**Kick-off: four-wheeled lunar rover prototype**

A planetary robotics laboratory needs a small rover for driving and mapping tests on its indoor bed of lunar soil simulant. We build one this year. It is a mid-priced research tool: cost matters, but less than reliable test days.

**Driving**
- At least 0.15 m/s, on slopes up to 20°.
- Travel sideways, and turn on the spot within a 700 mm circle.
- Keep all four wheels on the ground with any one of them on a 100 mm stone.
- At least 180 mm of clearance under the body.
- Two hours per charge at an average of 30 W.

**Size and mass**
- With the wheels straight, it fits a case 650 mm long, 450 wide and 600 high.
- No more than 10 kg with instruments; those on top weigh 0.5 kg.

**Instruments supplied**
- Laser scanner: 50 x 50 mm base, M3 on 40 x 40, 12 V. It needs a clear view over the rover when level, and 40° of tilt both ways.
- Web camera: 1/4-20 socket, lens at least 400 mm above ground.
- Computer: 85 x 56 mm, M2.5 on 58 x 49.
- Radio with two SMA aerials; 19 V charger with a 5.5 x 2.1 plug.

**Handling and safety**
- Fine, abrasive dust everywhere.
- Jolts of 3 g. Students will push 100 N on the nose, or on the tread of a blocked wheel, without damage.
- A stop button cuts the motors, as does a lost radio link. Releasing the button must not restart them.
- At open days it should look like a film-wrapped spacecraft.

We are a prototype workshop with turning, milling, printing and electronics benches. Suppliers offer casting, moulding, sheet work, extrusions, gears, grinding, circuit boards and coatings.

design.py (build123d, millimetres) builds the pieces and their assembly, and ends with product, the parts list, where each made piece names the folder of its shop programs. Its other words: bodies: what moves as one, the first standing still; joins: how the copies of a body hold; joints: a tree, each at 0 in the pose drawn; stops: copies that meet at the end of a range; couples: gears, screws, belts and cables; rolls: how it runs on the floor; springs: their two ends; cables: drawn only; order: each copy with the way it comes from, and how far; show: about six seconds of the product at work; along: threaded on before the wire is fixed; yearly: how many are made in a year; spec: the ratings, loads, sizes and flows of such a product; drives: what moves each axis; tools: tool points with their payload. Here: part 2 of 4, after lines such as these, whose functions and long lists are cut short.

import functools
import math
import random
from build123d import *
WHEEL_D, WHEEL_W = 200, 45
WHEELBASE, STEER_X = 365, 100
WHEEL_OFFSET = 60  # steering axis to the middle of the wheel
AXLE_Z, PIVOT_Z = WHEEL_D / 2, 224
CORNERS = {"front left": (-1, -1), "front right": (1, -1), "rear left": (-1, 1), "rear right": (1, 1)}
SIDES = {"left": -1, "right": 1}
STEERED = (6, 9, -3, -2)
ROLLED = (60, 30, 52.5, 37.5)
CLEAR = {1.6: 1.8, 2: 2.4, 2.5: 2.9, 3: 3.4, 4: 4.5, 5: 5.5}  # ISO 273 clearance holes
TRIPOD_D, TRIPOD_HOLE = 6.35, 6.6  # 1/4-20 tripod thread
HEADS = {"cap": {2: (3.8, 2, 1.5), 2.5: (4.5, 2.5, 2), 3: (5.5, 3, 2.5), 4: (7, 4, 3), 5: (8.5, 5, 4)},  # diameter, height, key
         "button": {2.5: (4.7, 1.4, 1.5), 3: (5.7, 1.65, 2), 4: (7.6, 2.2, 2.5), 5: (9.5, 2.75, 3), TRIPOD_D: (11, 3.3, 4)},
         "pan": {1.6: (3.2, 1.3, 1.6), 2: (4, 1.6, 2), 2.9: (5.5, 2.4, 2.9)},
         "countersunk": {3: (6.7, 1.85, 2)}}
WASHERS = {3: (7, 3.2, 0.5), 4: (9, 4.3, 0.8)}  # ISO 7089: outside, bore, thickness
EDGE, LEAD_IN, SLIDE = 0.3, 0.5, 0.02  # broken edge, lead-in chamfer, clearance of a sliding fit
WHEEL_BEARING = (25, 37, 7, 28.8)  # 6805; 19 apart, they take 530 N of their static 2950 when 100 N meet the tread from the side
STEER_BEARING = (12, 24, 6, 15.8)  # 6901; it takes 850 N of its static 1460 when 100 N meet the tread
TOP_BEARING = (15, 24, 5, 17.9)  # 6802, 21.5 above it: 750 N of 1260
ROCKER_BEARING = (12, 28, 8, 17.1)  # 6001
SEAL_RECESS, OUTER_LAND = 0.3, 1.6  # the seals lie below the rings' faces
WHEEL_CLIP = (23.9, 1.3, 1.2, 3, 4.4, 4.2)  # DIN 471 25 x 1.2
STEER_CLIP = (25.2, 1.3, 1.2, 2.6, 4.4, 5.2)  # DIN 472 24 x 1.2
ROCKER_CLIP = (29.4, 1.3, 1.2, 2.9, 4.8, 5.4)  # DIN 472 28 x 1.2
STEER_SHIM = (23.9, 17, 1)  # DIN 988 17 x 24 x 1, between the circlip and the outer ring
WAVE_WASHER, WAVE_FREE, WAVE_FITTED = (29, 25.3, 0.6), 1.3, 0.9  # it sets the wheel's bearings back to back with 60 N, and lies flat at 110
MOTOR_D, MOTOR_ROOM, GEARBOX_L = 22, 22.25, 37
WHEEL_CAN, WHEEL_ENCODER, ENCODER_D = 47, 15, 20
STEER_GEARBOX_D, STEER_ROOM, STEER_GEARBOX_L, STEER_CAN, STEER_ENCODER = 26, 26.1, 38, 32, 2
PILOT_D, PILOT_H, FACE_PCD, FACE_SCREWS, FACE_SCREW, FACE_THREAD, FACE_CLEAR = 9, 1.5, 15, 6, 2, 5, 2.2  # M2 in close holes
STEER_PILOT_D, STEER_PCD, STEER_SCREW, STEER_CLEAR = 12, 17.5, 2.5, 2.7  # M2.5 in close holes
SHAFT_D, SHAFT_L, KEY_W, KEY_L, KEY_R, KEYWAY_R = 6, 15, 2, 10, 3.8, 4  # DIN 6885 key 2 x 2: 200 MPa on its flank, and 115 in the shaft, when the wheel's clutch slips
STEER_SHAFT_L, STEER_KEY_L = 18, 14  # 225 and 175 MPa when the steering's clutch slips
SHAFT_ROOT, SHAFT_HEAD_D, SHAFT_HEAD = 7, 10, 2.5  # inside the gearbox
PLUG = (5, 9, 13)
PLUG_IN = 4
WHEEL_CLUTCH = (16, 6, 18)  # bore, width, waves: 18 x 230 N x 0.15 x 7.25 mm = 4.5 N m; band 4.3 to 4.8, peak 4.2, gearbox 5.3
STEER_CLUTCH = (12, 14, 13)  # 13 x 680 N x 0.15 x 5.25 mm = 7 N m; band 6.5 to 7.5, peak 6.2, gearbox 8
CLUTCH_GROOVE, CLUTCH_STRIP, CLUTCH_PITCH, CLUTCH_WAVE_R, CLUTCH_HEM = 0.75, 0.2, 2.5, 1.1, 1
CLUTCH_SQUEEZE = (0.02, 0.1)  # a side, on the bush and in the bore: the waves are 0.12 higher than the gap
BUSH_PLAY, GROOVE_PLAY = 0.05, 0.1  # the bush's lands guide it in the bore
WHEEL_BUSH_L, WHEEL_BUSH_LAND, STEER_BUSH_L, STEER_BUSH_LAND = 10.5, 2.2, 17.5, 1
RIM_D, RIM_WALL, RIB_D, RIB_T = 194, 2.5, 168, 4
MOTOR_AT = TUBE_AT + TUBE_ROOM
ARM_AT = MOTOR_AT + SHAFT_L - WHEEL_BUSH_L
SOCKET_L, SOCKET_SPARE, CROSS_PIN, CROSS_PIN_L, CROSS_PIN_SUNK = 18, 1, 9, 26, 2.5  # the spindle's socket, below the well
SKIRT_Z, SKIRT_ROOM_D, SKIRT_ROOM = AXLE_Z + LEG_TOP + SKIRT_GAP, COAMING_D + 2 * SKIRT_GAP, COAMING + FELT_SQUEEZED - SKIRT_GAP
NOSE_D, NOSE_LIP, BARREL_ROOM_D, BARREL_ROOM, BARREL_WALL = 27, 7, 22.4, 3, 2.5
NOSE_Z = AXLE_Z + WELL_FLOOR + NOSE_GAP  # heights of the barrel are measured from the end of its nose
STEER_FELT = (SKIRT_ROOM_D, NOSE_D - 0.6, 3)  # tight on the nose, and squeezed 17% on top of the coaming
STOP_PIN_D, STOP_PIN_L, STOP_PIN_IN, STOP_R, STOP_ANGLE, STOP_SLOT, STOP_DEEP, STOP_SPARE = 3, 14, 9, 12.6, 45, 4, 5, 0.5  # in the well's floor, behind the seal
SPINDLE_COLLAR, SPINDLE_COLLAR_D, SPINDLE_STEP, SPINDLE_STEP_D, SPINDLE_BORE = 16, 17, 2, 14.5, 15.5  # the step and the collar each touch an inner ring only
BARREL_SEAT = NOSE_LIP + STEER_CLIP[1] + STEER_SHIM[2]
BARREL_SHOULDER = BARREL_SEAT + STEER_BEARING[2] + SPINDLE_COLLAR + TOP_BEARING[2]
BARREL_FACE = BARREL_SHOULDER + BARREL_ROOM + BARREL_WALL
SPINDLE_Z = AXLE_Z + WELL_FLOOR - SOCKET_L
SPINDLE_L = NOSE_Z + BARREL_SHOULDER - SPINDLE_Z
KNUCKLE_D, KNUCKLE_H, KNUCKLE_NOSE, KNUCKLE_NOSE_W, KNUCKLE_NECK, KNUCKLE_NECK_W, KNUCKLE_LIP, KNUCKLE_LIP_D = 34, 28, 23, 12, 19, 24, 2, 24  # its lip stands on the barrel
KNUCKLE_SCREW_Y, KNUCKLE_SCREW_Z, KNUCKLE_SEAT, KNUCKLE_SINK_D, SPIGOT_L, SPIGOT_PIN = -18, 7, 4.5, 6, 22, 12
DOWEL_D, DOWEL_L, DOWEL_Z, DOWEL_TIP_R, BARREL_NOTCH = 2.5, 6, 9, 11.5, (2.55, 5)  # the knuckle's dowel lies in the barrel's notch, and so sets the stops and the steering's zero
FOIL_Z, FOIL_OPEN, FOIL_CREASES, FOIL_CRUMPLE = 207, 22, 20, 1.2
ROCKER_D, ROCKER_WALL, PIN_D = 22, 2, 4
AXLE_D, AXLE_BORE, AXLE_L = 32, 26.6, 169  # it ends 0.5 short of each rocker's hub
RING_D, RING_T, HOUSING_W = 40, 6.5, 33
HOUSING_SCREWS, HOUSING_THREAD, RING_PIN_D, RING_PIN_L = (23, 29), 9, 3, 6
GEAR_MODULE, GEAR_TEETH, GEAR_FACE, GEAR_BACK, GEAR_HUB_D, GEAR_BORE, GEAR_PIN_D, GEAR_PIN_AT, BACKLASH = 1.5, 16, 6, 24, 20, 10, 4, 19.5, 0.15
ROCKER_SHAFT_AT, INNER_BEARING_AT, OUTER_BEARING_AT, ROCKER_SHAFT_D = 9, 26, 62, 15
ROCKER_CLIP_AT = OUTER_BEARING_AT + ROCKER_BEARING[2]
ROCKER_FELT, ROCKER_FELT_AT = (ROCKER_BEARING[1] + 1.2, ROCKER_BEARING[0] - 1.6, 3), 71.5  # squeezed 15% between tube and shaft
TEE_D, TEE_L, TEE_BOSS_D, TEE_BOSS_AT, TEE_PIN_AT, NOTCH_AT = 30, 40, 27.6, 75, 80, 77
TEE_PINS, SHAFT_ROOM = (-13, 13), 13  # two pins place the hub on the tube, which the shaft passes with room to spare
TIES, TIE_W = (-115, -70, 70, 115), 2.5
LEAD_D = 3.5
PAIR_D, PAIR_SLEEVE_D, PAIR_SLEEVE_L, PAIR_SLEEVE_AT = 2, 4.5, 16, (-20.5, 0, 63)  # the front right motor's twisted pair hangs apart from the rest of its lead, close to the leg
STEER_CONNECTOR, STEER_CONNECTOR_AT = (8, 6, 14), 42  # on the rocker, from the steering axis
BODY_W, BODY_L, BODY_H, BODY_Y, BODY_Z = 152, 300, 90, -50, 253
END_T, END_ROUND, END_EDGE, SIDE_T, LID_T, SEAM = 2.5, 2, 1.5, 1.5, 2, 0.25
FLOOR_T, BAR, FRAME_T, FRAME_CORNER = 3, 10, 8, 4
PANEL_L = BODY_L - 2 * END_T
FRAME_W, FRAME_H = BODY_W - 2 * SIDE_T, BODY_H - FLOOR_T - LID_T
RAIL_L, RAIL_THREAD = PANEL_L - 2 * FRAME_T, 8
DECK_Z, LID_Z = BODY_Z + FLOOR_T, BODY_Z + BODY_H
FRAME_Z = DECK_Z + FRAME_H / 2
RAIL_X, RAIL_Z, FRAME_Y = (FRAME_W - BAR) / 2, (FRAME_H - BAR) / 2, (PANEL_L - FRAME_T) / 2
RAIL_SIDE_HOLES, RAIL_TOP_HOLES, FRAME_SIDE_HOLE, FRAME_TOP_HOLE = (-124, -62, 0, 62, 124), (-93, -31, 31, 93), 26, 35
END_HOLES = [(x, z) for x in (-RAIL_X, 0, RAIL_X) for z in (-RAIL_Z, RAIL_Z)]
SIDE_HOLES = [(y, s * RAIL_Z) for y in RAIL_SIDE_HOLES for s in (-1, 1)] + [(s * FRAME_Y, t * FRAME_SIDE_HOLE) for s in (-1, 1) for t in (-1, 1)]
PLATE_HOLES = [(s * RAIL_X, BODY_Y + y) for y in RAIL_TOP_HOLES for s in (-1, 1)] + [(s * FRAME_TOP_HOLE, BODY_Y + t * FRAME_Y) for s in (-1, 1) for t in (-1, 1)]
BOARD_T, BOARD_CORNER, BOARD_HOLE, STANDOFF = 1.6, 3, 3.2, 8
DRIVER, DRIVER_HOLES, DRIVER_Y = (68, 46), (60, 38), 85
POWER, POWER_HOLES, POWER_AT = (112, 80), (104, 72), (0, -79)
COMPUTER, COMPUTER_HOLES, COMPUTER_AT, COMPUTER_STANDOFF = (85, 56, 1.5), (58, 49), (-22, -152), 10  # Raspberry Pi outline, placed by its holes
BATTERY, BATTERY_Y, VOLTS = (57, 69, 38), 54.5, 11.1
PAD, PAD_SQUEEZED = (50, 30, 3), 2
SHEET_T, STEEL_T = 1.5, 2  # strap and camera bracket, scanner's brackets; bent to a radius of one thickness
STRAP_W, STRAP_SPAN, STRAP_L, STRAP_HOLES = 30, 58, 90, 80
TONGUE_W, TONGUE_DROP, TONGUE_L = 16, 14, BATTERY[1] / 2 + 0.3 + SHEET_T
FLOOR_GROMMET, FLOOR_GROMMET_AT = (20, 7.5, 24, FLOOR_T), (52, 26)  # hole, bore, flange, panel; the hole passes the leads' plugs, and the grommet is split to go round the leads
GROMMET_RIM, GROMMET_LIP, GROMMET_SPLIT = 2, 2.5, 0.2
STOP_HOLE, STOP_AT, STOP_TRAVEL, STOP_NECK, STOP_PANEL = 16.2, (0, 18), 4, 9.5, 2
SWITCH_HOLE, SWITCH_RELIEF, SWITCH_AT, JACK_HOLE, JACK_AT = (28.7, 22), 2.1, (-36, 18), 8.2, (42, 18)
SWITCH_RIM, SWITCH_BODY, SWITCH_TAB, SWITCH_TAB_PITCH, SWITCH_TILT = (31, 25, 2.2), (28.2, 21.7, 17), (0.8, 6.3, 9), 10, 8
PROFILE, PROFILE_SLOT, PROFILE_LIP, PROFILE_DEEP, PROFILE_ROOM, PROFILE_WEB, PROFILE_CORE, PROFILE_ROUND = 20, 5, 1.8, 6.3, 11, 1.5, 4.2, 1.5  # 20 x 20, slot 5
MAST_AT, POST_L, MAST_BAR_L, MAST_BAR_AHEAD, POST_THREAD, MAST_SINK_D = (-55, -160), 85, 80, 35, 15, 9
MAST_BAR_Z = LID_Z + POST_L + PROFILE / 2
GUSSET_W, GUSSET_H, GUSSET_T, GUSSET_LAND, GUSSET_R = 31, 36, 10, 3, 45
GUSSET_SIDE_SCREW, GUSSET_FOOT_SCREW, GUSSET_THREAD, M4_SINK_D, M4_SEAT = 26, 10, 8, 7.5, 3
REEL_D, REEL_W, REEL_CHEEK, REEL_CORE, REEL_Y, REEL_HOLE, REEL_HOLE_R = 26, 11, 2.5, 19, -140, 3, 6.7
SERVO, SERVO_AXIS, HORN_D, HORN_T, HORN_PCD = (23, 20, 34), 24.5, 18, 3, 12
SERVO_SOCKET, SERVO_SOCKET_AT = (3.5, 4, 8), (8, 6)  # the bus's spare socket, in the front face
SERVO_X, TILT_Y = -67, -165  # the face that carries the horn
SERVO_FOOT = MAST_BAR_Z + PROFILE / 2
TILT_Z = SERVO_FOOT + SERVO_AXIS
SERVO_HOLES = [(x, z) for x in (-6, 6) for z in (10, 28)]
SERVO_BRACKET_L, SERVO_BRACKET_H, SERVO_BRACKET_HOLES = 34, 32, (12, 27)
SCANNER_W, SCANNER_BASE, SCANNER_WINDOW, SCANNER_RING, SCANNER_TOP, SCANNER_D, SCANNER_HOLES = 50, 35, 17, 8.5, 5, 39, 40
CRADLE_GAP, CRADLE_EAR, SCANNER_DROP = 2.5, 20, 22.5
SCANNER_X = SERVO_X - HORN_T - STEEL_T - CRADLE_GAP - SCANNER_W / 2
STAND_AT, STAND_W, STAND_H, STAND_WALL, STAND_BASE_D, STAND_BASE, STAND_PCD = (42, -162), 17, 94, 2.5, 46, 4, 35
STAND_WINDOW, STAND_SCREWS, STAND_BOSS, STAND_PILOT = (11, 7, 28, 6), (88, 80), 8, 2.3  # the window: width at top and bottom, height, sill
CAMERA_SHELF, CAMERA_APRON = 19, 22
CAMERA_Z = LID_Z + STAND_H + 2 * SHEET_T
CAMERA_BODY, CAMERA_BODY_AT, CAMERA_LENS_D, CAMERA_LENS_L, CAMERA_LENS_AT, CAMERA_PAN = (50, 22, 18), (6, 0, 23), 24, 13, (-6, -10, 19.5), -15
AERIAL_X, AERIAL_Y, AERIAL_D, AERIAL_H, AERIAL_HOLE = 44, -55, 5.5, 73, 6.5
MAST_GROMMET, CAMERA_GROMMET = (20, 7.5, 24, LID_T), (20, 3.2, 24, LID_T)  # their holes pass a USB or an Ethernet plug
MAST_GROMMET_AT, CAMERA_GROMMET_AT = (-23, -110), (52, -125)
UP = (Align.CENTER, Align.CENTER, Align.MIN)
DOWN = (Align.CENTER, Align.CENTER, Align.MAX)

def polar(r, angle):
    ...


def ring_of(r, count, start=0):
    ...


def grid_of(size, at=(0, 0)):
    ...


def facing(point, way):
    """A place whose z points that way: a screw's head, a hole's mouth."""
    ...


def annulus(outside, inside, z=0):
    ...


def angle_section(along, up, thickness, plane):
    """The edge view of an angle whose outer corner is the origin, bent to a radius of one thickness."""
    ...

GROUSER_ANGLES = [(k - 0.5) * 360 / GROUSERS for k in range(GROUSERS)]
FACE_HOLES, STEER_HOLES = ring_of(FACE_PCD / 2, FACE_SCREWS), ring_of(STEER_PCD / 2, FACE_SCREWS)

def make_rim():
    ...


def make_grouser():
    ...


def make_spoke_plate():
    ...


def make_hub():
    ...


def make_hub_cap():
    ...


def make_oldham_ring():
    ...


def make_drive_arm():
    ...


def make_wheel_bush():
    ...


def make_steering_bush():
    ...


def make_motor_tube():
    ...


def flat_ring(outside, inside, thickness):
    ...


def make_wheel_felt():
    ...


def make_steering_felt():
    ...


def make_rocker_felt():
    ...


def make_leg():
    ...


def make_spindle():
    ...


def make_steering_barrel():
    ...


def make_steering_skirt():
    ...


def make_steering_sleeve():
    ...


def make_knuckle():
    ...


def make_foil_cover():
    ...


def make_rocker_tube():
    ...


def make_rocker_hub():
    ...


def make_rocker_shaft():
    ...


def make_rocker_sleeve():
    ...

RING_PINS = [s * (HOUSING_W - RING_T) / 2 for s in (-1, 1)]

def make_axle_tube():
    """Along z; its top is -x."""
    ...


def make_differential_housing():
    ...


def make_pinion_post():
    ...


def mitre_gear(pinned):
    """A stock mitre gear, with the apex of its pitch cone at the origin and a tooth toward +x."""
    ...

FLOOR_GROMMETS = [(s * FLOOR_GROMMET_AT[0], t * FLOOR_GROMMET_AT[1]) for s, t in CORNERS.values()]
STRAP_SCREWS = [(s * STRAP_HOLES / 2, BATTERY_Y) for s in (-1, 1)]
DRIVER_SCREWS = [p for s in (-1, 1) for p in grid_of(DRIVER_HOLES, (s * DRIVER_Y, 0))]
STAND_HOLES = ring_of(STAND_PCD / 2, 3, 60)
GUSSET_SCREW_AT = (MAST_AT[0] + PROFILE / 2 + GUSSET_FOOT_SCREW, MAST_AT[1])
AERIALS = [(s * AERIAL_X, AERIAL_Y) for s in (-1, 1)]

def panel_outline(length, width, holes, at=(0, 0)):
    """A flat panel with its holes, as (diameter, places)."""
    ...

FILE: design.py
def make_floor():
    holes = [(CLEAR[3], PLATE_HOLES + STRAP_SCREWS + grid_of(POWER_HOLES, POWER_AT)), (CLEAR[4], grid_of(HOUSING_SCREWS)), (CLEAR[3] - 0.4, grid_of(COMPUTER_HOLES, COMPUTER_AT)), (FLOOR_GROMMET[0], FLOOR_GROMMETS)]
    with BuildPart() as floor:
        extrude(panel_outline(BODY_W, PANEL_L - 2 * SEAM, holes, (0, BODY_Y)), FLOOR_T)
    return floor.part


def make_lid():
    holes = [(CLEAR[3], PLATE_HOLES + [(STAND_AT[0] + x, STAND_AT[1] + y) for x, y in STAND_HOLES]), (CLEAR[4], [GUSSET_SCREW_AT]), (CLEAR[5], [MAST_AT]),
             (AERIAL_HOLE, AERIALS), (MAST_GROMMET[0], [MAST_GROMMET_AT]), (CAMERA_GROMMET[0], [CAMERA_GROMMET_AT])]
    with BuildPart() as lid:
        extrude(panel_outline(BODY_W, PANEL_L - 2 * SEAM, holes, (0, BODY_Y)), LID_T)
    return lid.part


def make_side_panel():
    with BuildPart() as panel:
        extrude(panel_outline(PANEL_L - 2 * SEAM, FRAME_H - 2 * SEAM, [(CLEAR[3], SIDE_HOLES + DRIVER_SCREWS)]), SIDE_T)
    return panel.part


END_DROP = (LID_T - FLOOR_T) / 2  # the middle of the body lies this far above the middle of the frame
SWITCH_CORNERS = grid_of([v - 1.4 for v in SWITCH_HOLE], SWITCH_AT)


def end_outline():
    with BuildSketch() as outline:
        with Locations((0, END_DROP)):
            RectangleRounded(BODY_W, BODY_H, END_ROUND)
    return outline.sketch


def end_panel(controls):
    with BuildPart() as panel:
        extrude(end_outline(), END_T)
        fillet(panel.faces().sort_by(Axis.Z)[-1].edges(), END_EDGE)
        with Locations([(*p, END_T) for p in END_HOLES]):
            CounterSinkHole(CLEAR[3] / 2, HEADS["countersunk"][3][0] / 2, counter_sink_angle=90)
        if controls:
            with BuildSketch():
                with Locations(STOP_AT):
                    Circle(STOP_HOLE / 2)
                with Locations(JACK_AT):
                    Circle(JACK_HOLE / 2)
                with Locations(SWITCH_AT):
                    Rectangle(*SWITCH_HOLE)
                with Locations(SWITCH_CORNERS):
                    Circle(SWITCH_RELIEF / 2)
            extrude(amount=END_T, mode=Mode.SUBTRACT)
    return panel.part


def make_front_panel():
    return end_panel(False)


def make_rear_panel():
    return end_panel(True)


def frame_outline():
    with BuildSketch() as outline:
        Rectangle(FRAME_W, FRAME_H)
        RectangleRounded(FRAME_W - 2 * BAR, FRAME_H - 2 * BAR, FRAME_CORNER, mode=Mode.SUBTRACT)
    return outline.sketch


FRAME_EDGE_HOLES = [((s * FRAME_W / 2, t * FRAME_SIDE_HOLE, FRAME_T / 2), (s, 0, 0)) for s in (-1, 1) for t in (-1, 1)] + [((s * FRAME_TOP_HOLE, t * FRAME_H / 2, FRAME_T / 2), (0, t, 0)) for s in (-1, 1) for t in (-1, 1)]


def make_end_frame():
    with BuildPart() as frame:
        extrude(frame_outline(), FRAME_T)
        with Locations([p for p in END_HOLES if p[0]]):
            Hole(CLEAR[3] / 2)
        with Locations([p for p in END_HOLES if not p[0]]):
            Hole(3 / 2)  # M3
        with Locations([facing(*hole) for hole in FRAME_EDGE_HOLES]):
            Hole(3 / 2, BAR)  # M3
    return frame.part


def make_rail():
    with BuildPart() as rail:
        Box(BAR, RAIL_L, BAR)
        with Locations([(0, y, 0) for y in RAIL_TOP_HOLES] + [facing((0, y, 0), (1, 0, 0)) for y in RAIL_SIDE_HOLES]):
            Hole(3 / 2, BAR)  # M3
        with Locations([facing((0, s * RAIL_L / 2, 0), (0, s, 0)) for s in (-1, 1)]):
            Hole(3 / 2, RAIL_THREAD)  # M3
    return rail.part


STRAP_H = BATTERY[2] + PAD_SQUEEZED


def make_battery_strap():
    inside, outside, top = STRAP_SPAN / 2, STRAP_SPAN / 2 + SHEET_T, STRAP_H + SHEET_T
    with BuildPart() as strap:
        with BuildSketch(Plane.XZ) as edge:
            Polygon((0, STRAP_H), (inside, STRAP_H), (inside, 0), (STRAP_L / 2, 0), (STRAP_L / 2, SHEET_T), (outside, SHEET_T), (outside, top), (0, top), align=None)
            for corner, radius in (((inside, STRAP_H), SHEET_T), ((outside, SHEET_T), SHEET_T), ((outside, top), 2 * SHEET_T), ((inside, 0), 2 * SHEET_T)):
                fillet(edge.vertices().sort_by_distance(corner)[0], radius)
            mirror(about=Plane.YZ)
        extrude(amount=STRAP_W / 2, both=True)
        extrude(Pos(0, -TONGUE_L, top) * angle_section(TONGUE_L, -TONGUE_DROP, SHEET_T, Plane.YZ), TONGUE_W / 2, both=True)  # holds the pack against the rear frame
        with GridLocations(STRAP_HOLES, 0, 2, 1):
            Hole(CLEAR[3] / 2)
    return strap.part


def make_battery_pad():
    with BuildPart() as pad:
        with BuildSketch():
            RectangleRounded(*PAD[:2], 3)
        extrude(amount=PAD[2])
    return pad.part


def bare_board(size, holes):
    with BuildPart() as board:
        with BuildSketch():
            RectangleRounded(*size, BOARD_CORNER)
            with Locations(grid_of(holes)):
                Circle(BOARD_HOLE / 2, mode=Mode.SUBTRACT)
        extrude(amount=BOARD_T)
    return board.part


def make_driver_board():
    return bare_board(DRIVER, DRIVER_HOLES)


def make_power_board():
    return bare_board(POWER, POWER_HOLES)


# ================================================================ mast and camera stand
def profile_outline():
    face, diagonal = PROFILE / 2, PROFILE_WEB / math.sqrt(2)
    half = [(face, PROFILE_SLOT / 2), (face - PROFILE_LIP, PROFILE_SLOT / 2), (face - PROFILE_LIP, PROFILE_ROOM / 2), (PROFILE_ROOM / 2 + diagonal, PROFILE_ROOM / 2), (face - PROFILE_DEEP, face - PROFILE_DEEP - diagonal)]
    with BuildSketch() as outline:
        RectangleRounded(PROFILE, PROFILE, PROFILE_ROUND)
        with PolarLocations(0, 4):
            Polygon(*half, *[(x, -y) for x, y in half[::-1]], align=None, mode=Mode.SUBTRACT)
        Circle(PROFILE_CORE / 2, mode=Mode.SUBTRACT)
    return outline.sketch


def make_mast_post():
    with BuildPart() as post:
        extrude(profile_outline(), POST_L)
        with Locations((0, 0, POST_L), facing((0, 0, 0), (0, 0, -1))):
            Hole(5 / 2, POST_THREAD)  # M5
    return post.part


def make_mast_bar():
    """Along z from its front end; its top is -y."""
    with BuildPart() as bar:
        extrude(profile_outline(), MAST_BAR_L)
        with Locations(facing((0, -PROFILE / 2, MAST_BAR_AHEAD), (0, -1, 0))):
            CounterBoreHole(CLEAR[5] / 2, MAST_SINK_D / 2, PROFILE_DEEP)
    return bar.part


def gusset_outline():
    with BuildSketch(Plane.XZ) as outline:
        with BuildLine():
            Polyline((GUSSET_LAND, GUSSET_H), (0, GUSSET_H), (0, 0), (GUSSET_W, 0), (GUSSET_W, GUSSET_LAND))
            RadiusArc((GUSSET_W, GUSSET_LAND), (GUSSET_LAND, GUSSET_H), GUSSET_R)
        make_face()
    return outline.sketch


def make_gusset():
    with BuildPart() as gusset:
        extrude(gusset_outline(), GUSSET_T / 2, both=True)
        with Locations(facing((GUSSET_W, 0, GUSSET_SIDE_SCREW), (1, 0, 0))):
            CounterBoreHole(CLEAR[4] / 2, M4_SINK_D / 2, GUSSET_W - M4_SEAT)
        with Locations(facing((GUSSET_FOOT_SCREW, 0, 0), (0, 0, -1))):
            Hole(4 / 2, GUSSET_THREAD)  # M4
    return gusset.part


def make_cable_reel():
    with BuildPart() as reel:
        Cylinder(REEL_D / 2, REEL_W, align=UP)
        extrude(annulus(REEL_D, REEL_CORE, REEL_CHEEK), REEL_W - 2 * REEL_CHEEK, mode=Mode.SUBTRACT)
        fillet(reel.faces().sort_by(Axis.Z)[-1].edges(), 1.2)
        with Locations((0, 0, REEL_W)):
            CounterBoreHole(CLEAR[4] / 2, M4_SINK_D / 2, REEL_W - M4_SEAT)
            with PolarLocations(REEL_HOLE_R, 6):
                Hole(REEL_HOLE / 2)
    return reel.part


def make_servo_bracket():
    with BuildPart() as bracket:
        extrude(angle_section(SERVO_BRACKET_L, SERVO_BRACKET_H, STEEL_T, Plane.YZ), PROFILE / 2, both=True)
        with Locations([(0, y) for y in SERVO_BRACKET_HOLES]):
            Hole(CLEAR[4] / 2)
        with Locations([facing((x, 0, z), (0, 1, 0)) for x, z in SERVO_HOLES]):
            Hole(CLEAR[2] / 2)
    return bracket.part


CRADLE_L = STEEL_T + CRADLE_GAP + SCANNER_W
CRADLE_AXIS = STEEL_T + SCANNER_DROP
CRADLE_HOLES = grid_of((SCANNER_HOLES, SCANNER_HOLES), (SCANNER_W / 2 - CRADLE_L, 0))
HORN_HOLES = ring_of(HORN_PCD / 2, 4, 45)


def cradle_shelf():
    with BuildSketch() as shelf:
        with Locations((-(CRADLE_L + 3 * STEEL_T) / 2, 0)):
            RectangleRounded(CRADLE_L - 3 * STEEL_T, SCANNER_W, 3)
    return shelf.sketch


def make_scanner_cradle():
    with BuildPart() as cradle:
        extrude(angle_section(-CRADLE_L, CRADLE_AXIS, STEEL_T, Plane.XZ), CRADLE_EAR / 2, both=True)
        extrude(cradle_shelf(), STEEL_T)
        with Locations(facing((0, 0, CRADLE_AXIS), (1, 0, 0))):
            Cylinder(CRADLE_EAR / 2, STEEL_T, align=DOWN)
            with Locations(HORN_HOLES):
                Hole(CLEAR[2] / 2)
        with Locations(CRADLE_HOLES):
            Hole(CLEAR[3] / 2)
    return cradle.part


def make_camera_stand():
    room = STAND_W - 2 * STAND_WALL
    with BuildPart() as stand:
        Cylinder(STAND_BASE_D / 2, STAND_BASE, align=UP)
        fillet(stand.faces().sort_by(Axis.Z)[-1].edges(), 1)
        with BuildSketch():
            RectangleRounded(STAND_W, STAND_W, 2)
        extrude(amount=STAND_H)
        Box(room, room, STAND_H, align=UP, mode=Mode.SUBTRACT)
        with Locations((0, -STAND_W / 2, sum(STAND_SCREWS) / 2)):
            Box(6, STAND_BOSS, STAND_SCREWS[0] - STAND_SCREWS[1] + 6, align=(Align.CENTER, Align.MIN, Align.CENTER))
        with Locations([facing((0, -STAND_W / 2, z), (0, -1, 0)) for z in STAND_SCREWS]):
            Hole(STAND_PILOT / 2, STAND_BOSS)
        top, bottom, height, sill = STAND_WINDOW
        with BuildSketch(Plane.XZ) as window:
            Polygon((-bottom / 2, sill), (bottom / 2, sill), (top / 2, sill + height), (-top / 2, sill + height), align=None)
            fillet(window.vertices(), 1.5)
        extrude(amount=STAND_W, both=True, mode=Mode.SUBTRACT)
        with Locations(STAND_HOLES):
            Hole(CLEAR[3] / 2)
    return stand.part


CAMERA_BRACKET_HOLES = [LID_Z + z - CAMERA_Z for z in STAND_SCREWS]


def make_camera_bracket():
    with BuildPart() as bracket:
        extrude(angle_section(CAMERA_SHELF, -CAMERA_APRON, SHEET_T, Plane.YZ), STAND_W / 2, both=True)
        with Locations((0, SHEET_T + STAND_W / 2)):
            Hole(TRIPOD_HOLE / 2)
        with Locations([facing((0, 0, z), (0, 1, 0)) for z in CAMERA_BRACKET_HOLES]):
            Hole(CLEAR[3] / 2)
    return bracket.part


# ================================================================ bought units
def gear_motor(gearbox_d, gearbox_l, can, pilot, holes, thread):
    with BuildPart() as motor:
        Cylinder(gearbox_d / 2, gearbox_l, align=DOWN)
        Cylinder(MOTOR_D / 2, gearbox_l + can, align=DOWN)
        chamfer(motor.edges().group_by(Axis.Z)[0] + motor.edges().group_by(Axis.Z)[-1], EDGE)
        extrude(annulus(gearbox_d, gearbox_d - 0.8, -gearbox_l), 0.5, mode=Mode.SUBTRACT)  # joint of gearbox and motor
        Cylinder(pilot / 2 - 0.01, PILOT_H, align=UP)
        Hole(SHAFT_D / 2 + 0.05, SHAFT_ROOT)
        with Locations((0, 0, -SHAFT_ROOT - 0.05)):
            Cylinder(SHAFT_HEAD_D / 2 + 0.1, SHAFT_HEAD + 0.1, align=UP, mode=Mode.SUBTRACT)
        with Locations(holes):
            Hole(thread / 2, FACE_THREAD)
    return motor.part


def motor_shaft(length, key):
    with BuildPart() as shaft:
        with Locations((0, 0, length)):
            Cylinder(SHAFT_D / 2, length + SHAFT_ROOT, align=DOWN)
        chamfer(shaft.edges().group_by(Axis.Z)[-1], EDGE)
        with Locations((0, 0, -SHAFT_ROOT)):
            Cylinder(SHAFT_HEAD_D / 2, SHAFT_HEAD, align=UP)  # the last planet carrier
        with Locations((0, 0, length - 0.5)):
            Box(KEY_R, KEY_W, key, align=(Align.MIN, Align.CENTER, Align.MAX))
    return shaft.part


def make_wheel_encoder():
    with BuildPart() as encoder:
        Cylinder(ENCODER_D / 2, WHEEL_ENCODER, align=DOWN)
        fillet(encoder.edges().group_by(Axis.Z)[0], 2)
        extrude(annulus(ENCODER_D, ENCODER_D - 2, -5), 1, mode=Mode.SUBTRACT)
        with Locations(PLUG_PLACE):
            Box(*PLUG, align=UP, mode=Mode.SUBTRACT)  # six-way socket
    return encoder.part


PLUG_PLACE = Location((PLUG_IN - ENCODER_D / 2, 0, -9), (0, -115, 0))


def make_motor_plug():
    with BuildPart() as plug:
        Box(*PLUG, align=UP)
        chamfer(plug.faces().sort_by(Axis.Z)[-1].edges(), 0.6)
        with Locations((PLUG[0] / 2, 0, PLUG[2] - 4)):
            Box(2, 3, 4)  # key
    return plug.part


def make_steering_encoder():
    with BuildPart() as encoder:
        Cylinder(MOTOR_D / 2, STEER_ENCODER, align=DOWN)
        fillet(encoder.edges().group_by(Axis.Z)[0], 1.2)
    return encoder.part


def inline_connector(size, radius):
    with BuildPart() as connector:
        Box(*size)
        fillet(connector.edges(), radius)
        Hole(LEAD_D / 2)
    return connector.part


def inner_ring(bore, outside, width, shoulder):
    with BuildPart() as ring:
        extrude(annulus(shoulder, bore), width)
        chamfer(ring.edges().filter_by(GeomType.CIRCLE).group_by(SortBy.RADIUS)[0], EDGE)
    return ring.part


def outer_ring(bore, outside, width, shoulder):
    with BuildPart() as ring:
        extrude(annulus(outside, shoulder + 0.5), width)
        chamfer(ring.edges().filter_by(GeomType.CIRCLE).group_by(SortBy.RADIUS)[-1], EDGE)
        for z in (0, width - SEAL_RECESS):
            extrude(annulus(outside - 2 * OUTER_LAND, shoulder, z), SEAL_RECESS, mode=Mode.SUBTRACT)
    return ring.part


def circlip(groove, slot, thickness, width, lug, gap, inward):
    way, r = -1 if inward else 1, groove / 2
    with BuildPart() as clip:
        with BuildSketch():
            add(annulus(2 * max(r, r + way * lug), 2 * min(r, r + way * lug)))
            Rectangle(gap + 8, groove, align=(Align.CENTER, Align.MAX), mode=Mode.INTERSECT)
            add(annulus(2 * max(r, r + way * 0.8 * width), 2 * min(r, r + way * 0.8 * width)))
            Rectangle(gap, groove, align=(Align.CENTER, Align.MAX), mode=Mode.SUBTRACT)
            with Locations([(s * (gap / 2 + 2), -math.sqrt((r + way * lug / 2) ** 2 - (gap / 2 + 2) ** 2)) for s in (-1, 1)]):
                Circle(0.9, mode=Mode.SUBTRACT)
        extrude(amount=thickness)
    return clip.part


@functools.cache
def screw(kind, d, length):
    across, height, key = HEADS[kind][d]
    with BuildPart() as part:
        with BuildSketch(Plane.XZ):
            with BuildLine():
                tip = [(0, -length), (0.38 * d, -length), (d / 2, 0.12 * d - length)]
                if kind == "countersunk":
                    Polyline(*tip, (d / 2, -height), (across / 2, 0), (0, 0), close=True)
                elif kind == "cap":
                    Polyline(*tip, (d / 2, 0), (across / 2, 0), (across / 2, 0.9 * height), (across / 2 - 0.1 * height, height), (0, height), close=True)
                else:
                    rim, crown = (across / 2, height * (0.15 if kind == "button" else 0.45)), (0.62 * key, height)
                    Polyline(crown, (0, height), *tip, (d / 2, 0), (across / 2, 0), rim)
                    RadiusArc(rim, crown, -0.6 * across)
            make_face()
        revolve(axis=Axis.Z)
        with BuildSketch(Plane.XY.offset(0 if kind == "countersunk" else height)):
            if kind == "pan":
                Rectangle(key, key / 4)
                Rectangle(key / 4, key)
            else:
                RegularPolygon(key / 2, 6, major_radius=False)
        extrude(amount=-0.55 * height, mode=Mode.SUBTRACT)
    return part.part


def hexagon(d, flats, height):
    with BuildPart() as part:
        with BuildSketch():
            RegularPolygon(flats / 2, 6, major_radius=False)
            Circle(d / 2, mode=Mode.SUBTRACT)
        extrude(amount=height)
    return part.part


def hexagon_standoff(d, flats, length):
    with BuildPart() as standoff:
        Cylinder(0.59 * flats, length, align=UP)
        chamfer(standoff.edges().filter_by(GeomType.CIRCLE), 0.08 * flats)
        with BuildSketch():
            RegularPolygon(flats / 2, 6, major_radius=False, rotation=30)
        extrude(amount=length, mode=Mode.INTERSECT)
        Hole(d / 2)
    return standoff.part


def make_lock_nut():
    with BuildPart() as nut:
        add(hexagon(3, 5.5, 2.4))
        extrude(annulus(5.2, 3, 2.4), 1.6)
    return nut.part


def spring_pin(d, length):
    with BuildPart() as pin:
        Cylinder(d / 2, length, align=DOWN)
        chamfer(pin.edges().filter_by(GeomType.CIRCLE), 0.1 * d)
        Hole(0.3 * d)
        Box(0.12 * d, d, length, align=(Align.CENTER, Align.MAX, Align.MAX), mode=Mode.SUBTRACT)
    return pin.part


def make_dowel():
    with BuildPart() as pin:
        Cylinder(DOWEL_D / 2, DOWEL_L, align=UP)
        chamfer(pin.edges().filter_by(GeomType.CIRCLE), 0.1 * DOWEL_D)
    return pin.part


def make_wave_washer():
    """At its working height, with three waves."""
    outside, inside, thickness = WAVE_WASHER
    wave = (WAVE_FITTED - thickness) / 2
    edges = [Edge.make_spline([(*polar(d / 2, a), wave + polar(wave, 3 * a)[0]) for a in range(0, 360, 10)], periodic=True) for d in (inside, outside)]
    with BuildPart() as washer:
        extrude(Face.make_surface_from_curves(*edges), thickness, dir=(0, 0, 1))
    return washer.part


def tolerance_ring(bore, width, waves):
    """A split strip round the bush's groove, with its waves at their free height."""
    seat, crest = bore / 2 - CLUTCH_GROOVE - CLUTCH_SQUEEZE[0], bore / 2 + CLUTCH_SQUEEZE[1]
    pitch = math.degrees(CLUTCH_PITCH / (seat + CLUTCH_STRIP / 2))
    with BuildPart() as ring:
        Cylinder(seat + CLUTCH_STRIP, width)
        with PolarLocations(crest - CLUTCH_WAVE_R, waves, -pitch * (waves - 1) / 2, pitch * waves):
            Cylinder(CLUTCH_WAVE_R, width - 2 * CLUTCH_HEM)
            Cylinder(CLUTCH_WAVE_R - CLUTCH_STRIP, width - 2 * (CLUTCH_HEM + CLUTCH_STRIP), mode=Mode.SUBTRACT)
        Hole(seat)
        Box(bore, 0.6, width, align=(Align.MAX, Align.CENTER, Align.CENTER), mode=Mode.SUBTRACT)
    return ring.part


def make_slot_nut():
    half = [(2.4, 0.8), (2.4, 0), (4, 0), (4, -2.4), (2.7, -3.7)]
    with BuildPart() as nut:
        with BuildSketch(Plane.YZ.offset(-4)):
            Polygon(*half, *[(-y, z) for y, z in half[::-1]], align=None)
        extrude(amount=11.5, dir=(1, 0, 0))
        with Locations((5.9, 0, -3.5)):
            Sphere(1)  # sprung ball
        Hole(4 / 2)
    return nut.part


def grommet(hole, bore, flange, panel, slit=0):
    with BuildPart() as part:
        Cylinder(flange / 2, GROMMET_RIM, align=UP)
        fillet(part.edges().group_by(Axis.Z)[-1], 1.2)
        Cylinder(hole / 2, panel, align=DOWN)
        with Locations((0, 0, -panel)):
            Cone(hole / 2 - 0.5, hole / 2 + 0.8, GROMMET_LIP, align=DOWN)
        Hole(bore / 2)
        if slit:
            Box(flange, slit, flange, align=(Align.MIN, Align.CENTER, Align.CENTER), mode=Mode.SUBTRACT)
    return part.part


LEAD_Z = math.sqrt(((ROCKER_D + LEAD_D) / 2) ** 2 - (LEAD_D / 2) ** 2)  # two leads lie side by side on top of the rocker

def make_cable_tie():
    def loop(grow):
        big, small = ROCKER_D / 2 + grow, LEAD_D / 2 + grow + 0.2
        a = math.degrees(math.atan2(LEAD_Z, LEAD_D / 2) - math.acos((big - small) / math.hypot(LEAD_D / 2, LEAD_Z)))
        low, high, top = polar(big, a), Vector(polar(small, a)) + (LEAD_D / 2, LEAD_Z), (LEAD_D / 2, LEAD_Z + small)
        with BuildSketch(Plane.XZ) as inside:
            with BuildLine():
                ThreePointArc((0, -big), (big, 0), low)
                Line(low, high)
                RadiusArc(high, top, -small)
                Line(top, (0, top[1]))
                mirror(about=Plane.YZ)
            make_face()
        return inside.sketch

    with BuildPart() as tie:
        extrude(loop(1) - loop(0), TIE_W / 2, both=True)
        with Locations((-ROCKER_D / 2 - 0.5, 0, 0)):
            Box(3.2, 4.7, 5, align=(Align.MAX, Align.CENTER, Align.CENTER))
    return tie.part


def relief_tie(across, d, tail=0):
    """Drawn tight round its leads; behind a grommet it takes their pull."""
    with BuildPart() as tie:
        with BuildSketch():
            SlotOverall(across + 2, d + 2)
            SlotOverall(across, d, mode=Mode.SUBTRACT)
        extrude(amount=TIE_W)
        with Locations((0, d / 2 + 0.5, 0)):
            Box(5, 3.2, 4.7, align=(Align.CENTER, Align.MIN, Align.MIN))
            if tail:
                Box(1, tail, TIE_W, align=(Align.CENTER, Align.MIN, Align.MIN))
    return tie.part


def rounded_block(size, radius):
    with BuildPart() as block:
        Box(*size, align=UP)
        fillet(block.edges().filter_by(Axis.Z), radius)
    return block.part


def make_battery():
    with BuildPart() as battery:
        Box(*BATTERY, align=UP)
        fillet(battery.edges().filter_by(Axis.Y), 9)  # six 18650 cells in a sleeve
    return battery.part


def make_computer():
    with BuildPart() as computer:
        with BuildSketch():
            with Locations((10, 0)):
                RectangleRounded(*COMPUTER[:2], BOARD_CORNER)
            with Locations(grid_of(COMPUTER_HOLES)):
                Circle(2.75 / 2, mode=Mode.SUBTRACT)
        extrude(amount=COMPUTER[2])
    return computer.part


def make_computer_ports():
    with BuildPart() as ports:
        with Locations((46, 1), (46, 19)):
            Box(17, 14, 16, align=UP)  # USB
        with Locations((44, -17.5)):
            Box(21, 16, 13.5, align=UP)  # Ethernet
        with Locations((45, 0)):
            Box(15, 50, 1, align=UP)
        with Locations((54.5, 1, 4), (54.5, 1, 12), (54.5, 19, 4), (54.5, 19, 12)):
            Box(4, 12, 5, mode=Mode.SUBTRACT)
        with Locations((54.5, -17.5, 7)):
            Box(4, 12, 9, mode=Mode.SUBTRACT)
    return ports.part


def make_computer_header():
    with BuildPart() as header:
        Box(50.8, 5, 8.5, align=UP)
        with Locations((0, 0, 8.5)):
            Box(49, 3.4, 6, align=DOWN, mode=Mode.SUBTRACT)
    return header.part


def make_computer_sink():
    with BuildPart() as sink:
        Box(14, 14, 9, align=UP)
        with Locations((0, 0, 9)):
            with GridLocations(2.6, 0, 5, 1):
                Box(1.6, 14, 6, align=DOWN, mode=Mode.SUBTRACT)
    return sink.part


def make_stop_body():
    with BuildPart() as body:
        Cylinder(20 / 2, 5, align=UP)
        fillet(body.edges().group_by(Axis.Z)[-1], 1.2)
        Cylinder(16 / 2, STOP_NECK, align=DOWN)
        with Locations((0, 0, 5)):
            Hole(6.7, STOP_TRAVEL + 1)
    return body.part


def make_stop_head():
    with BuildPart() as head:
        with Locations((0, 0, 13)):
            Cylinder(30 / 2, 14, align=UP)
        fillet(head.edges().group_by(Axis.Z)[-1], 7)
        with Locations((0, 0, STOP_TRAVEL)):
            Cylinder(6.6, 10, align=UP)
    return head.part


def make_stop_nut():
    with BuildPart() as nut:
        extrude(annulus(20, 16, -STOP_PANEL), -4)
        with PolarLocations(20 / 2, 12):
            Hole(1)
    return nut.part


def make_stop_contacts():
    with BuildPart() as contacts:
        with Locations((0, 0, -STOP_NECK)):
            Box(20, 20, 6, align=DOWN)
            fillet(contacts.edges().filter_by(Axis.Z), 2)
            with GridLocations(8.8, 0, 2, 1):
                Box(8.5, 17.8, 18.5, align=DOWN)
            with GridLocations(8.8, 13.3, 2, 2):
                Box(2.8, 0.5, 24.5, align=DOWN)  # solder tabs
    return contacts.part


def make_main_switch():
    end = SWITCH_BODY[0] / 2
    with BuildPart() as switch:
        Box(*SWITCH_RIM, align=UP)
        fillet(switch.edges().filter_by(Axis.Z), 1)
        Box(*SWITCH_BODY, align=DOWN)
        with BuildSketch(Plane.XZ):
            Polygon((end, -END_T), (end + 0.7, -END_T - 0.4), (end, -11), align=None)  # snap wedges
            mirror(about=Plane.YZ)
        extrude(amount=5, both=True)
        with Locations((0, 0, -5.5)):
            Box(SWITCH_BODY[0] - 2, SWITCH_BODY[1] - 1.4, SWITCH_BODY[2], align=UP, mode=Mode.SUBTRACT)
        with Locations(facing((0, 0, SWITCH_RIM[2] / 2), (0, 1, 0))):
            Cylinder(0.65, SWITCH_BODY[1] - 0.5, mode=Mode.SUBTRACT)
        with Locations([(x, 0, -SWITCH_BODY[2]) for x in (0, SWITCH_TAB_PITCH)]):
            Box(*SWITCH_TAB, align=DOWN)
    return switch.part


def make_main_switch_rocker():
    """Level, about its pivot."""
    r = SWITCH_BODY[0] / 2 - 1.2
    with BuildPart() as rocker:
        with BuildSketch(Plane.XZ):
            Circle(r)
            Polygon((-r, -2), (r, -2), (r, 3.2), (0, 1.4), (-r, 3.2), align=None, mode=Mode.INTERSECT)
        extrude(amount=SWITCH_BODY[1] / 2 - 0.85, both=True)
        with Locations(facing((0, 0, 0), (0, 1, 0))):
            Cylinder(0.6, SWITCH_BODY[1] - 0.6)
    return rocker.part


def make_charge_socket():
    with BuildPart() as socket:
        Cylinder(10 / 2, 2, align=UP)
        Cylinder(8 / 2, 8, align=DOWN)
        Cylinder(6.5 / 2, 13, align=DOWN)
        extrude(annulus(5.7, 2.1, 2), -9, mode=Mode.SUBTRACT)
    return socket.part


def make_servo_case():
    """Its foot is z = 0, and the horn's face looks to -x from x = 0."""
    with BuildPart() as case:
        Box(*SERVO, align=(Align.MIN, Align.CENTER, Align.MIN))
        fillet(case.edges().filter_by(Axis.X), 2)
        with Locations(facing((0, 0, SERVO_AXIS), (-1, 0, 0))):
            Hole(3.05, 4)
        with Locations([facing((MAST_AT[0] - SERVO_X + x, SERVO[1] / 2, z), (0, 1, 0)) for x, z in SERVO_HOLES]):
            Hole(2 / 2, 5)
        with Locations(SOCKET_PLACE):
            Box(*SERVO_SOCKET, mode=Mode.SUBTRACT)
    return case.part


SOCKET_PLACE = Pos(SERVO_SOCKET_AT[0], (SERVO_SOCKET[1] - SERVO[1]) / 2, SERVO_SOCKET_AT[1] + SERVO_SOCKET[2] / 2)


def make_servo_socket():
    width, deep, height = SERVO_SOCKET
    with BuildPart() as socket:
        Box(width, deep, height)
        with Locations((0, -deep / 2)):
            Box(width - 1.2, deep - 1, height - 1.2, align=(Align.CENTER, Align.MIN, Align.CENTER), mode=Mode.SUBTRACT)
    return socket.part


def make_servo_horn():
    with BuildPart() as horn:
        with Locations((0, 0, HORN_T)):
            Cylinder(HORN_D / 2, HORN_T - 0.2, align=DOWN)
            Cylinder(3, HORN_T + 4, align=DOWN)
        with Locations(HORN_HOLES):
            Hole(2 / 2)
    return horn.part


def make_scanner():
    with BuildPart() as scanner:
        Box(SCANNER_W, SCANNER_W, SCANNER_BASE, align=UP)
        fillet(scanner.edges().filter_by(Axis.Z), 4)
        fillet(scanner.faces().sort_by(Axis.Z)[-1].edges(), 2)
        with Locations((0, 0, SCANNER_BASE)):
            Cone(SCANNER_D / 2 - 3, SCANNER_D / 2 - 1, SCANNER_WINDOW, align=UP)  # the window
            Cylinder(SCANNER_D / 2 - 3, SCANNER_WINDOW + SCANNER_RING + SCANNER_TOP, align=UP)
        fillet(scanner.faces().sort_by(Axis.Z)[-1].edges(), 3)
        with Locations([facing((*p, 0), (0, 0, -1)) for p in grid_of((SCANNER_HOLES, SCANNER_HOLES))]):
            Hole(3 / 2, 6)
        with Locations([facing((s * 14.5, -SCANNER_W / 2, 8.5), (0, -1, 0)) for s in (-1, 1)]):
            Hole(1.5, 1)  # case screws
    return scanner.part


def make_scanner_ring():
    with BuildPart() as ring:
        extrude(annulus(SCANNER_D, SCANNER_D - 6), SCANNER_RING)
        fillet(ring.edges().filter_by(GeomType.CIRCLE).group_by(SortBy.RADIUS)[-1], 1.5)
    return ring.part


CAMERA_LENS = facing(CAMERA_LENS_AT, (0, -1, 0))


def make_camera():
    with BuildPart() as camera:
        with Locations(CAMERA_BODY_AT):
            Box(*CAMERA_BODY)
        fillet(camera.edges(), 6)
        with Locations(CAMERA_LENS):
            with Locations((0, 0, CAMERA_LENS_L)):
                Cylinder(CAMERA_LENS_D / 2, CAMERA_LENS_L + 8, align=DOWN)
        fillet(camera.faces().sort_by(Axis.Y)[0].edges(), 2)
        with Locations(CAMERA_LENS * Pos(0, 0, CAMERA_LENS_L)):
            CounterSinkHole(6, 8.5, 4, 100)
        Cylinder(STAND_W / 2, 4, align=UP)  # foot
        Cylinder(5, CAMERA_BODY_AT[2], align=UP)
        with Locations((3, 2, 9.5)):
            Sphere(6)  # swivel
        with Locations(facing((0, 0, 0), (0, 0, -1))):
            Hole(TRIPOD_D / 2, 6)
    return camera.part


def make_camera_lens():
    with BuildPart() as lens:
        Cylinder(6, 1.5, align=UP)
    return lens.part


def make_aerial():
    with BuildPart() as aerial:
        Cylinder(AERIAL_D / 2, AERIAL_H, align=UP)
        fillet(aerial.edges().group_by(Axis.Z)[-1], 1.5)
        Cylinder(8.5 / 2, 5, align=UP)
        Cylinder(6 / 2, 8, align=DOWN)
    return aerial.part


# ================================================================ places
ALONG_X = Rot(0, 90, 0)  # z points outward, x down
FLIP = Rot(180, 0, 0)
MOUNTS = [Pos(s * STEER_X, t * WHEELBASE / 2, 0) * Rot(0, 0, 90 - 90 * s) for s, t in CORNERS.values()]  # x points outward
KNUCKLES = [Pos(s * STEER_X, t * WHEELBASE / 2, PIVOT_Z) * Rot(0, 0, 90 + 90 * t) for s, t in CORNERS.values()]  # y points along the rocker
STEERS = [at * Rot(0, 0, a) for at, a in zip(MOUNTS, STEERED)]
LEGS = [at * Pos(0, 0, AXLE_Z) for at in STEERS]
AXLES = [at * ALONG_X for at in LEGS]
WHEELS = [at * Rot(0, 0, a) for at, a in zip(AXLES, ROLLED)]
RIMS = [at * Pos(0, 0, WHEEL_OFFSET - WHEEL_W / 2) for at in WHEELS]
TREAD = [Plane((*polar(RIM_D / 2, a), WHEEL_W / 2), x_dir=(*polar(1, a + 90), 0), z_dir=(*polar(1, a), 0)).location for a in GROUSER_ANGLES]
BARRELS = [at * Pos(0, 0, NOSE_Z) for at in MOUNTS]
STEER_MOTORS = [at * Pos(0, 0, BARREL_FACE) * FLIP for at in BARRELS]
STEER_BUSHES = [at * Pos(0, 0, SPINDLE_Z + SPINDLE_L - SPINDLE_BORE) for at in STEERS]
WHEEL_BUSHES = [at * Pos(0, 0, ARM_AT) for at in WHEELS]
ROCKER_SEATS = (INNER_BEARING_AT, OUTER_BEARING_AT)
ENCODERS = [at * Pos(0, 0, MOTOR_AT - GEARBOX_L - WHEEL_CAN) for at in AXLES]
PIVOT = Pos(0, 0, PIVOT_Z)
HALVES = [PIVOT * Rot(0, 0, 90 - 90 * s) for s in SIDES.values()]
SHAFTS = [at * ALONG_X for at in HALVES]
ROCKERS = [at * Pos(STEER_X, 0, 0) for at in HALVES]
ENDS = [Plane((0, BODY_Y + t * PANEL_L / 2, FRAME_Z), x_dir=(-t, 0, 0), z_dir=(0, t, 0)).location for t in (-1, 1)]  # z points outward, y up
WALLS = [Plane((s * FRAME_W / 2, BODY_Y, FRAME_Z), x_dir=(0, s, 0), z_dir=(s, 0, 0)).location for s in SIDES.values()]
DRIVERS = [Plane((s * (FRAME_W / 2 - STANDOFF), BODY_Y + t * DRIVER_Y, FRAME_Z), x_dir=(0, -s, 0), z_dir=(-s, 0, 0)).location for s in SIDES.values() for t in (-1, 1)]
POWER_BOARD = Pos(*POWER_AT, DECK_Z + STANDOFF)
COMPUTER_BOARD = Pos(*COMPUTER_AT, DECK_Z + COMPUTER_STANDOFF)
CONTROLS = ENDS[1] * Pos(0, 0, END_T)
SWITCH_PIVOT = CONTROLS * Pos(*SWITCH_AT, SWITCH_RIM[2] / 2)
UNDER_LID = LID_Z - LID_T
GUSSET = Pos(MAST_AT[0] + PROFILE / 2, MAST_AT[1], LID_Z)
REEL = facing((MAST_AT[0] + PROFILE / 2, REEL_Y, MAST_BAR_Z), (1, 0, 0))
SERVO_BRACKET = Pos(MAST_AT[0], TILT_Y + SERVO[1] / 2, SERVO_FOOT)
HORN = facing((SERVO_X, TILT_Y, TILT_Z), (-1, 0, 0))
CRADLE = Pos(SERVO_X - HORN_T, TILT_Y, TILT_Z - CRADLE_AXIS)
SCANNER = Pos(SCANNER_X, TILT_Y, TILT_Z - SCANNER_DROP)
STAND = Pos(*STAND_AT, LID_Z)
CAMERA = Pos(*STAND_AT, CAMERA_Z) * Rot(0, 0, CAMERA_PAN)
SLOT_NUTS = [Plane((MAST_AT[0] + PROFILE / 2 - PROFILE_LIP, MAST_AT[1], LID_Z + GUSSET_SIDE_SCREW), x_dir=(0, 0, 1), z_dir=(1, 0, 0)).location,
             Plane((MAST_AT[0] + PROFILE / 2 - PROFILE_LIP, REEL_Y, MAST_BAR_Z), x_dir=(0, 1, 0), z_dir=(1, 0, 0)).location,
             *[SERVO_BRACKET * Pos(0, y, -PROFILE_LIP) * Rot(0, 0, 90) for y in SERVO_BRACKET_HOLES]]
CONNECTOR = facing((-STEER_X + 27, -WHEELBASE / 2 + 4, 189), (-0.65, 0.45, 0.6))
PAIR_SLEEVE = LEGS[1] * Pos(*PAIR_SLEEVE_AT)
MAST_TIE = Plane((-25, -144, 464), x_dir=(0, -1, -2), z_dir=(2, 2, -1)).location
STEER_CONNECTORS = [Plane((s * (STEER_X + LEAD_D / 2), t * (WHEELBASE / 2 - STEER_CONNECTOR_AT), PIVOT_Z + ROCKER_D / 2 + STEER_CONNECTOR[1] / 2 + 0.3), x_dir=(1, 0, 0), z_dir=(0, -t, 0)).location
                    for s, t in CORNERS.values()]
MAST_HOLE, CAMERA_HOLE, UNDER_GROMMET = Pos(*MAST_GROMMET_AT, LID_Z), Pos(*CAMERA_GROMMET_AT, LID_Z), Pos(0, 0, -LID_T - GROMMET_LIP) * FLIP
RELIEFS = [Pos(x, y, DECK_Z + GROMMET_LIP) * Rot(0, 0, math.copysign(90, -x)) for x, y in FLOOR_GROMMETS]

if __name__ == "__main__":
    rim, grouser, spoke_plate, hub, hub_cap, motor_tube = make_rim(), make_grouser(), make_spoke_plate(), make_hub(), make_hub_cap(), make_motor_tube()
    leg, spindle, barrel, knuckle, foil_cover = make_leg(), make_spindle(), make_steering_barrel(), make_knuckle(), make_foil_cover()
    rocker_tube, rocker_hub, rocker_shaft, side_gear = make_rocker_tube(), make_rocker_hub(), make_rocker_shaft(), mitre_gear(True)
    wheel_felt, steering_felt, rocker_felt, steering_sleeve, rocker_sleeve = make_wheel_felt(), make_steering_felt(), make_rocker_felt(), make_steering_sleeve(), make_rocker_sleeve()
    end_frame, rail, side_panel, driver_board = make_end_frame(), make_rail(), make_side_panel(), make_driver_board()
    wheel_motor, wheel_shaft = gear_motor(MOTOR_D, GEARBOX_L, WHEEL_CAN, PILOT_D, FACE_HOLES, FACE_SCREW), motor_shaft(SHAFT_L, KEY_L)
    steering_motor, steering_shaft = gear_motor(STEER_GEARBOX_D, STEER_GEARBOX_L, STEER_CAN, STEER_PILOT_D, STEER_HOLES, STEER_SCREW), motor_shaft(STEER_SHAFT_L, STEER_KEY_L)
    steering_shim, dowel, wave_washer, rocker_pin = flat_ring(*STEER_SHIM), make_dowel(), make_wave_washer(), spring_pin(PIN_D, TEE_D)
    oldham_ring, drive_arm, wheel_bush, steering_bush, skirt = make_oldham_ring(), make_drive_arm(), make_wheel_bush(), make_steering_bush(), make_steering_skirt()
    wheel_clutch, steering_clutch, top_inner, top_outer = tolerance_ring(*WHEEL_CLUTCH), tolerance_ring(*STEER_CLUTCH), inner_ring(*TOP_BEARING), outer_ring(*TOP_BEARING)
    wheel_encoder, steering_encoder, motor_plug = make_wheel_encoder(), make_steering_encoder(), make_motor_plug()
    wheel_inner, wheel_outer, wheel_clip = inner_ring(*WHEEL_BEARING), outer_ring(*WHEEL_BEARING), circlip(*WHEEL_CLIP, False)
    steering_inner, steering_outer, steering_clip = inner_ring(*STEER_BEARING), outer_ring(*STEER_BEARING), circlip(*STEER_CLIP, True)
    rocker_inner, rocker_outer, rocker_clip = inner_ring(*ROCKER_BEARING), outer_ring(*ROCKER_BEARING), circlip(*ROCKER_CLIP, True)
    stop_pin, knuckle_pin, gear_pin, hub_pin = spring_pin(STOP_PIN_D, STOP_PIN_L), spring_pin(PIN_D, ROCKER_D), spring_pin(GEAR_PIN_D, GEAR_HUB_D), spring_pin(PIN_D, AXLE_D)
    spindle_pin, axle_pin, stand_washer, bracket_washer = spring_pin(PIN_D, CROSS_PIN_L), spring_pin(RING_PIN_D, RING_PIN_L), flat_ring(*WASHERS[3]), flat_ring(*WASHERS[4])
    steering_connector, pair_tie = inline_connector(STEER_CONNECTOR, 1), relief_tie(2 * LEAD_D + 0.2, LEAD_D + 0.1)
    standoff, computer_standoff, lock_nut, slot_nut = hexagon_standoff(3, 5.5, STANDOFF), hexagon_standoff(2.5, 5, COMPUTER_STANDOFF), make_lock_nut(), make_slot_nut()
    floor_grommet, cable_tie, aerial, aerial_nut = grommet(*FLOOR_GROMMET, GROMMET_SPLIT), make_cable_tie(), make_aerial(), hexagon(6, 10, 3.2)
    assembly = Compound(children=[
        Pos(0, 0, BODY_Z) * make_floor(),  # Floor-1
        *[at * Pos(0, 0, -FRAME_T) * end_frame for at in ENDS],  # End frame
        *[Pos(s * RAIL_X, BODY_Y, FRAME_Z + t * RAIL_Z) * rail for t in (-1, 1) for s in (-1, 1)],  # Rail
        ENDS[0] * make_front_panel(),  # Front panel-1
        ENDS[1] * make_rear_panel(),  # Rear panel-1
        *[at * side_panel for at in WALLS],  # Side panel
        Pos(0, 0, UNDER_LID) * make_lid(),  # Lid-1
        *[at * Pos(*p, END_T) * screw("countersunk", 3, 16) for at in ENDS for p in END_HOLES if p[0]],  # Corner screw
        *[at * Pos(*p, END_T) * screw("countersunk", 3, 8) for at in ENDS for p in END_HOLES if not p[0]],  # End screw
        *[at * Pos(*p, SIDE_T) * screw("button", 3, 8) for at in WALLS for p in SIDE_HOLES],  # Side screw
        *[Pos(*p, BODY_Z) * FLIP * screw("button", 3, 8) for p in PLATE_HOLES],  # Floor screw
        *[Pos(*p, LID_Z) * screw("button", 3, 8) for p in PLATE_HOLES],  # Lid screw
        *[Pos(*p, BODY_Z) * FLIP * floor_grommet for p in FLOOR_GROMMETS],  # Floor grommet
        PIVOT * make_differential_housing(),  # Differential housing-1
        *[Pos(*p, DECK_Z) * screw("button", 4, 10) for p in grid_of(HOUSING_SCREWS)],  # Housing screw
        PIVOT * ALONG_X * make_axle_tube(),  # Axle tube-1
        *[facing((x, RING_D / 2, PIVOT_Z), (0, 1, 0)) * axle_pin for x in RING_PINS],  # Axle pin
        PIVOT * make_pinion_post(),  # Pinion post-1
        PIVOT * Rot(0, 0, 180 / GEAR_TEETH) * mitre_gear(False),  # Differential pinion-1
        *[at * side_gear for at in SHAFTS],  # Side gear
        *[at * facing((-GEAR_HUB_D / 2, 0, GEAR_PIN_AT), (-1, 0, 0)) * gear_pin for at in SHAFTS],  # Gear pin
        *[at * rocker_shaft for at in SHAFTS],  # Rocker shaft
        *[at * Pos(0, 0, z) * rocker_inner for at in SHAFTS for z in ROCKER_SEATS],  # Rocker bearing inner ring
        *[at * Pos(0, 0, z) * rocker_outer for at in SHAFTS for z in ROCKER_SEATS],  # Rocker bearing outer ring
        *[at * Pos(0, 0, INNER_BEARING_AT + ROCKER_BEARING[2]) * rocker_sleeve for at in SHAFTS],  # Rocker sleeve
        *[at * Pos(0, 0, ROCKER_CLIP_AT) * rocker_clip for at in SHAFTS],  # Rocker circlip
        *[at * Pos(0, 0, ROCKER_FELT_AT) * rocker_felt for at in SHAFTS],  # Rocker felt
        *[at * rocker_hub for at in ROCKERS],  # Rocker hub
        *[at * Pos(TEE_PIN_AT, 0, AXLE_D / 2) * hub_pin for at in HALVES],  # Hub pin
        *[at * rocker_tube for at in ROCKERS],  # Rocker tube
        *[at * Pos(0, y, TEE_D / 2) * rocker_pin for at in ROCKERS for y in TEE_PINS],  # Rocker pin
        *[at * Pos(0, y, 0) * cable_tie for at in ROCKERS for y in TIES],  # Cable tie
        *[at * knuckle for at in KNUCKLES],  # Knuckle
        *[at * Pos(0, KNUCKLE_NECK + SPIGOT_PIN, ROCKER_D / 2) * knuckle_pin for at in KNUCKLES],  # Knuckle pin
        *[at * facing((KNUCKLE_SEAT, KNUCKLE_SCREW_Y, s * KNUCKLE_SCREW_Z), (1, 0, 0)) * screw("cap", 3, 12) for at in KNUCKLES for s in (-1, 1)],  # Knuckle screw
        *[at * facing((DOWEL_TIP_R, 0, PIVOT_Z + DOWEL_Z), (1, 0, 0)) * dowel for at in MOUNTS],  # Barrel dowel
        *[at * barrel for at in BARRELS],  # Steering barrel
        *[at * Pos(0, 0, SKIRT_Z) * skirt for at in MOUNTS],  # Steering skirt
        *[at * Pos(0, 0, SKIRT_Z + SKIRT_ROOM - STEER_FELT[2]) * steering_felt for at in MOUNTS],  # Steering felt
        *[at * steering_motor for at in STEER_MOTORS],  # Steering motor
        *[at * Pos(0, 0, -STEER_GEARBOX_L - STEER_CAN) * steering_encoder for at in STEER_MOTORS],  # Steering encoder
        *[at * Pos(0, 0, NOSE_Z + BARREL_FACE) * FLIP * steering_shaft for at in STEERS],  # Steering motor shaft
        *[at * Pos(*p, BARREL_WALL) * screw("cap", STEER_SCREW, 6) for at in STEER_MOTORS for p in STEER_HOLES],  # Steering motor screw
        *[at * Pos(0, 0, BARREL_SEAT) * steering_inner for at in BARRELS],  # Steering bearing inner ring
        *[at * Pos(0, 0, BARREL_SEAT) * steering_outer for at in BARRELS],  # Steering bearing outer ring
        *[at * Pos(0, 0, BARREL_SHOULDER - TOP_BEARING[2]) * top_inner for at in BARRELS],  # Top bearing inner ring
        *[at * Pos(0, 0, BARREL_SHOULDER - TOP_BEARING[2]) * top_outer for at in BARRELS],  # Top bearing outer ring
        *[at * Pos(0, 0, BARREL_SEAT + STEER_BEARING[2]) * steering_sleeve for at in BARRELS],  # Steering sleeve
        *[at * Pos(0, 0, BARREL_SEAT - STEER_SHIM[2]) * steering_shim for at in BARRELS],  # Steering shim
        *[at * Pos(0, 0, BARREL_SEAT - STEER_SHIM[2] - STEER_CLIP[2]) * steering_clip for at in BARRELS],  # Steering circlip
        *[at * Pos(0, 0, FOIL_Z - PIVOT_Z) * foil_cover for at in KNUCKLES],  # Foil cover
        *[at * Pos(0, 0, SPINDLE_Z) * spindle for at in STEERS],  # Spindle
        *[at * steering_bush for at in STEER_BUSHES],  # Steering bush
        *[at * Pos(0, 0, STEER_BUSH_LAND + (STEER_CLUTCH[1] + GROOVE_PLAY) / 2) * steering_clutch for at in STEER_BUSHES],  # Steering tolerance ring
        *[at * leg for at in LEGS],  # Leg
